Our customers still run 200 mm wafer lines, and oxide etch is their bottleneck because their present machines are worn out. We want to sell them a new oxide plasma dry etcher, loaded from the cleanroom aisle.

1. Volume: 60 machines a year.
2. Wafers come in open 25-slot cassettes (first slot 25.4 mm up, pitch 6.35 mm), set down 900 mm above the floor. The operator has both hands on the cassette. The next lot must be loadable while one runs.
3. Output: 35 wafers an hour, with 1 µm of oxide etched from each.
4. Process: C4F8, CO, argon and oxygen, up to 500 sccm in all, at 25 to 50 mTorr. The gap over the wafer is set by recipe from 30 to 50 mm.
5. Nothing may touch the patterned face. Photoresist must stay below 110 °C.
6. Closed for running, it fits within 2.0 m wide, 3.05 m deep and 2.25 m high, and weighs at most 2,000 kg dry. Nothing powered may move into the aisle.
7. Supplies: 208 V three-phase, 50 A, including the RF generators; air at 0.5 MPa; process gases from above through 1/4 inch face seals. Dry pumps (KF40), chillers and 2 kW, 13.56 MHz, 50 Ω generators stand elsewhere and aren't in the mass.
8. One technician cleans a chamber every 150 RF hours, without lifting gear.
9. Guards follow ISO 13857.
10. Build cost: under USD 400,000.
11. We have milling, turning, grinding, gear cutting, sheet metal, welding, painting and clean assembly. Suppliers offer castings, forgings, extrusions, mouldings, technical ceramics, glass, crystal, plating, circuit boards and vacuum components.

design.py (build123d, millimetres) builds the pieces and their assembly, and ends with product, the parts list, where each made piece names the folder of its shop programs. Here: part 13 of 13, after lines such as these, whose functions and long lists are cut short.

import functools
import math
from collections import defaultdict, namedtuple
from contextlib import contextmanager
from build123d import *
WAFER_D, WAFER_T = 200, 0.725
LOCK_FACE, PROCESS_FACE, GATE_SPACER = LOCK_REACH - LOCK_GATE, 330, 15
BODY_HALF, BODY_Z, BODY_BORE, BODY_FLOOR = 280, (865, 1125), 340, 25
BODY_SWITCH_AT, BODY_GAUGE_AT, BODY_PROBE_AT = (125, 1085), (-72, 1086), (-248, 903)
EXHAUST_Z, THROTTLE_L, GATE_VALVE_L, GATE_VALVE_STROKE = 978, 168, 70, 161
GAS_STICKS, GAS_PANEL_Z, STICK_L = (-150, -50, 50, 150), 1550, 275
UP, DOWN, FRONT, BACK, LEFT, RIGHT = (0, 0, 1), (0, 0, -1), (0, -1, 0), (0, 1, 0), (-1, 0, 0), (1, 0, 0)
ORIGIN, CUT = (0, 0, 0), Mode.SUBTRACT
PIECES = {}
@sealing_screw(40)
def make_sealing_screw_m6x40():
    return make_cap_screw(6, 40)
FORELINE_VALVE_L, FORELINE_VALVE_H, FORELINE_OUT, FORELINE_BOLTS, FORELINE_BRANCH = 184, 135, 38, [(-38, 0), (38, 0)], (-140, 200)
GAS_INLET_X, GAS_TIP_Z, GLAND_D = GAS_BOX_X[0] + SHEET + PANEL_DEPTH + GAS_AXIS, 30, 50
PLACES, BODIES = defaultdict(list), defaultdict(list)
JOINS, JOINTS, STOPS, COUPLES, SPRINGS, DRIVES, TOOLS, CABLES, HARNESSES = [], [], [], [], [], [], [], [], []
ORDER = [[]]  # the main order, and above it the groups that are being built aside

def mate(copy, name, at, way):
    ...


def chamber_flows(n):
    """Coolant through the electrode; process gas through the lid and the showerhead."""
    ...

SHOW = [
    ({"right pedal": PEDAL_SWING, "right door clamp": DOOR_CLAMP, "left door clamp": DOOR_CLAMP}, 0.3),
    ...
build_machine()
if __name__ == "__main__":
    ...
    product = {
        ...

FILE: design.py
        "pieces": PIECES,
        "bodies": dict(BODIES),
        "joins": JOINS,
        "joints": JOINTS,
        "stops": STOPS,
        "couples": COUPLES,
        "springs": SPRINGS,
        "drives": DRIVES,
        "tools": TOOLS,
        # Supplies: 208 V 3 phase 50 A from the fab through gland, terminals and isolator; earth to its stud on the welded frame, and to each feeder.
        # Ahead of the contactor, on yellow leads from the isolator: protector 7, for the control crate's 24 V supply and safety relay.
        # Behind the contactor, from a distributor: two 30 A breakers for the remote RF generators, protectors 1 to 4 for the servo crate, 5 for the 4 wall heaters (400 W each), 6 for the turbo drives.
        # The control crate gives 24 V 20 A. Its safety relay holds the contactor's coil; the three stop buttons, the door catches and the switches
        # of the three lids, of the matching boxes' covers, of the gas doors' latches and of the power door lie in its loop. A gas box's exhaust switch blocks its gas.
        # A chamber's pressure switch blocks RF, clamp voltage and gas
        # as long as its lid could be opened; the flow switch in its coolant return blocks RF.
        # RF 13.56 MHz 2 kW a chamber: inlet, sensor, load capacitor to the case, tune capacitor, coil, rod, electrode; back by wall, bellows and post.
        # Clamp feeds: 2.5 kV 1 mA from the control crate, which also steps the capacitors (24 V, 1 A) and runs the matching boxes' fans. Helium: line, regulator, controller, tube, plug, the chuck's grooves.
        # Servo crate: 4 lift motors with brakes, 4 gearmotors and 2 magnet motors (200 V, 3 A each), and the steppers of aligner and throttles (24 V, 2 A).
        # Control crate: the coolant's flow switches, pressure and helium controllers, gauges, probes, reed switches, flow controllers,
        # wafer counters and their receivers, light curtain, screen, disk drive, keys, pedals, sounder and lamps, each by a cable of its own; a module's cables end in one coded hood.
        # Valve manifolds (24 V by a cable each from the control crate, air 0.5 MPa to each head block, one 3/2 valve for each tube):
        # door, clamp, gate, pin and pump valve cylinders, and the gas, purge, vent, foreline and roughing valves.
        # Locks and transfer chamber each have a vent and a roughing valve. A process chamber is vented by its gas line's purge, and roughed past its running turbo pump.
        "harnesses": [harness.entry() for harness in HARNESSES],
        # Nitrogen 0.2 MPa: vent valves, and 20 sccm for each turbo pump's bearings; the gas manifolds' purge has lines of its own from the roof.
        # Water 2 l/min cools each pump's motor and then its chamber's lid.
        "cables": CABLES,  # gas, vacuum, coolant and exhaust lines, and the stylus's tether
        "order": ORDER[0],
        "show": [{"move": move, "seconds": seconds} for move, seconds in SHOW],
        "spec": {
            "size": [1800, 2757, 2026],
            "grams": 1800000,  # an estimate: dry, without the remote pumps, chillers and RF generators
            "volts": 208,
            "watts": 14000,  # RF generators 7000, lifts and gearmotors 2700, heaters 1600, turbo drives 1000, magnets 900, steppers 200, controls 600: 43 A at a power factor of 0.9
            "wafer": WAFER_D,
            "mbar": 1e-5,
            "range_c": [-20, 80],
            "hot": {f"Wall heater-{n + 1}": 100 for n in range(len(PLACES["Wall heater"]))},  # the walls are held at 60 C
            "flows": [flow for n in (1, 2) for flow in chamber_flows(n)],
            "meets": ["C4F8 plasma", "CO", "Ar", "O2 plasma"],
            "vacuum": ["Right chamber body-1", "Left chamber body-1", "Transfer body-1", "Right lock body-1", "Left lock body-1"],
            "mates": [
                mate("Foreline stub-1", "KF40 flange", ORIGIN, UP),
                mate("Foreline valve-1", "KF40 flange", (0, FORELINE_OUT, 0), BACK),
                mate("Foreline valve-2", "KF40 flange", (0, FORELINE_OUT, 0), BACK),
                mate("Throttle body-1", "ISO-F160 flange", (0, 0, THROTTLE_L / 2), UP),
                mate("Throttle body-2", "ISO-F160 flange", (0, 0, THROTTLE_L / 2), UP),
                mate("Right chamber body-1", "KF16 port", (BODY_HALF, BODY_GAUGE_AT[0], BODY_GAUGE_AT[1] - BODY_Z[0]), RIGHT),
                mate("Gate spacer-1", "slit 200 low", (0, -GATE_SPACER / 2, 0), FRONT),
                mate("Chuck-1", "wafer chuck 200", ORIGIN, UP),
                mate("Focus ring-1", "wafer pocket 200", (0, 0, 7.7), UP),
                mate("Gas bulkhead-1", "face seal 1/4 male", (0, GAS_STICKS[0], GAS_TIP_Z), UP),
                ["Cassette-1", "wafer slots 200"],
            ],
        },
    }
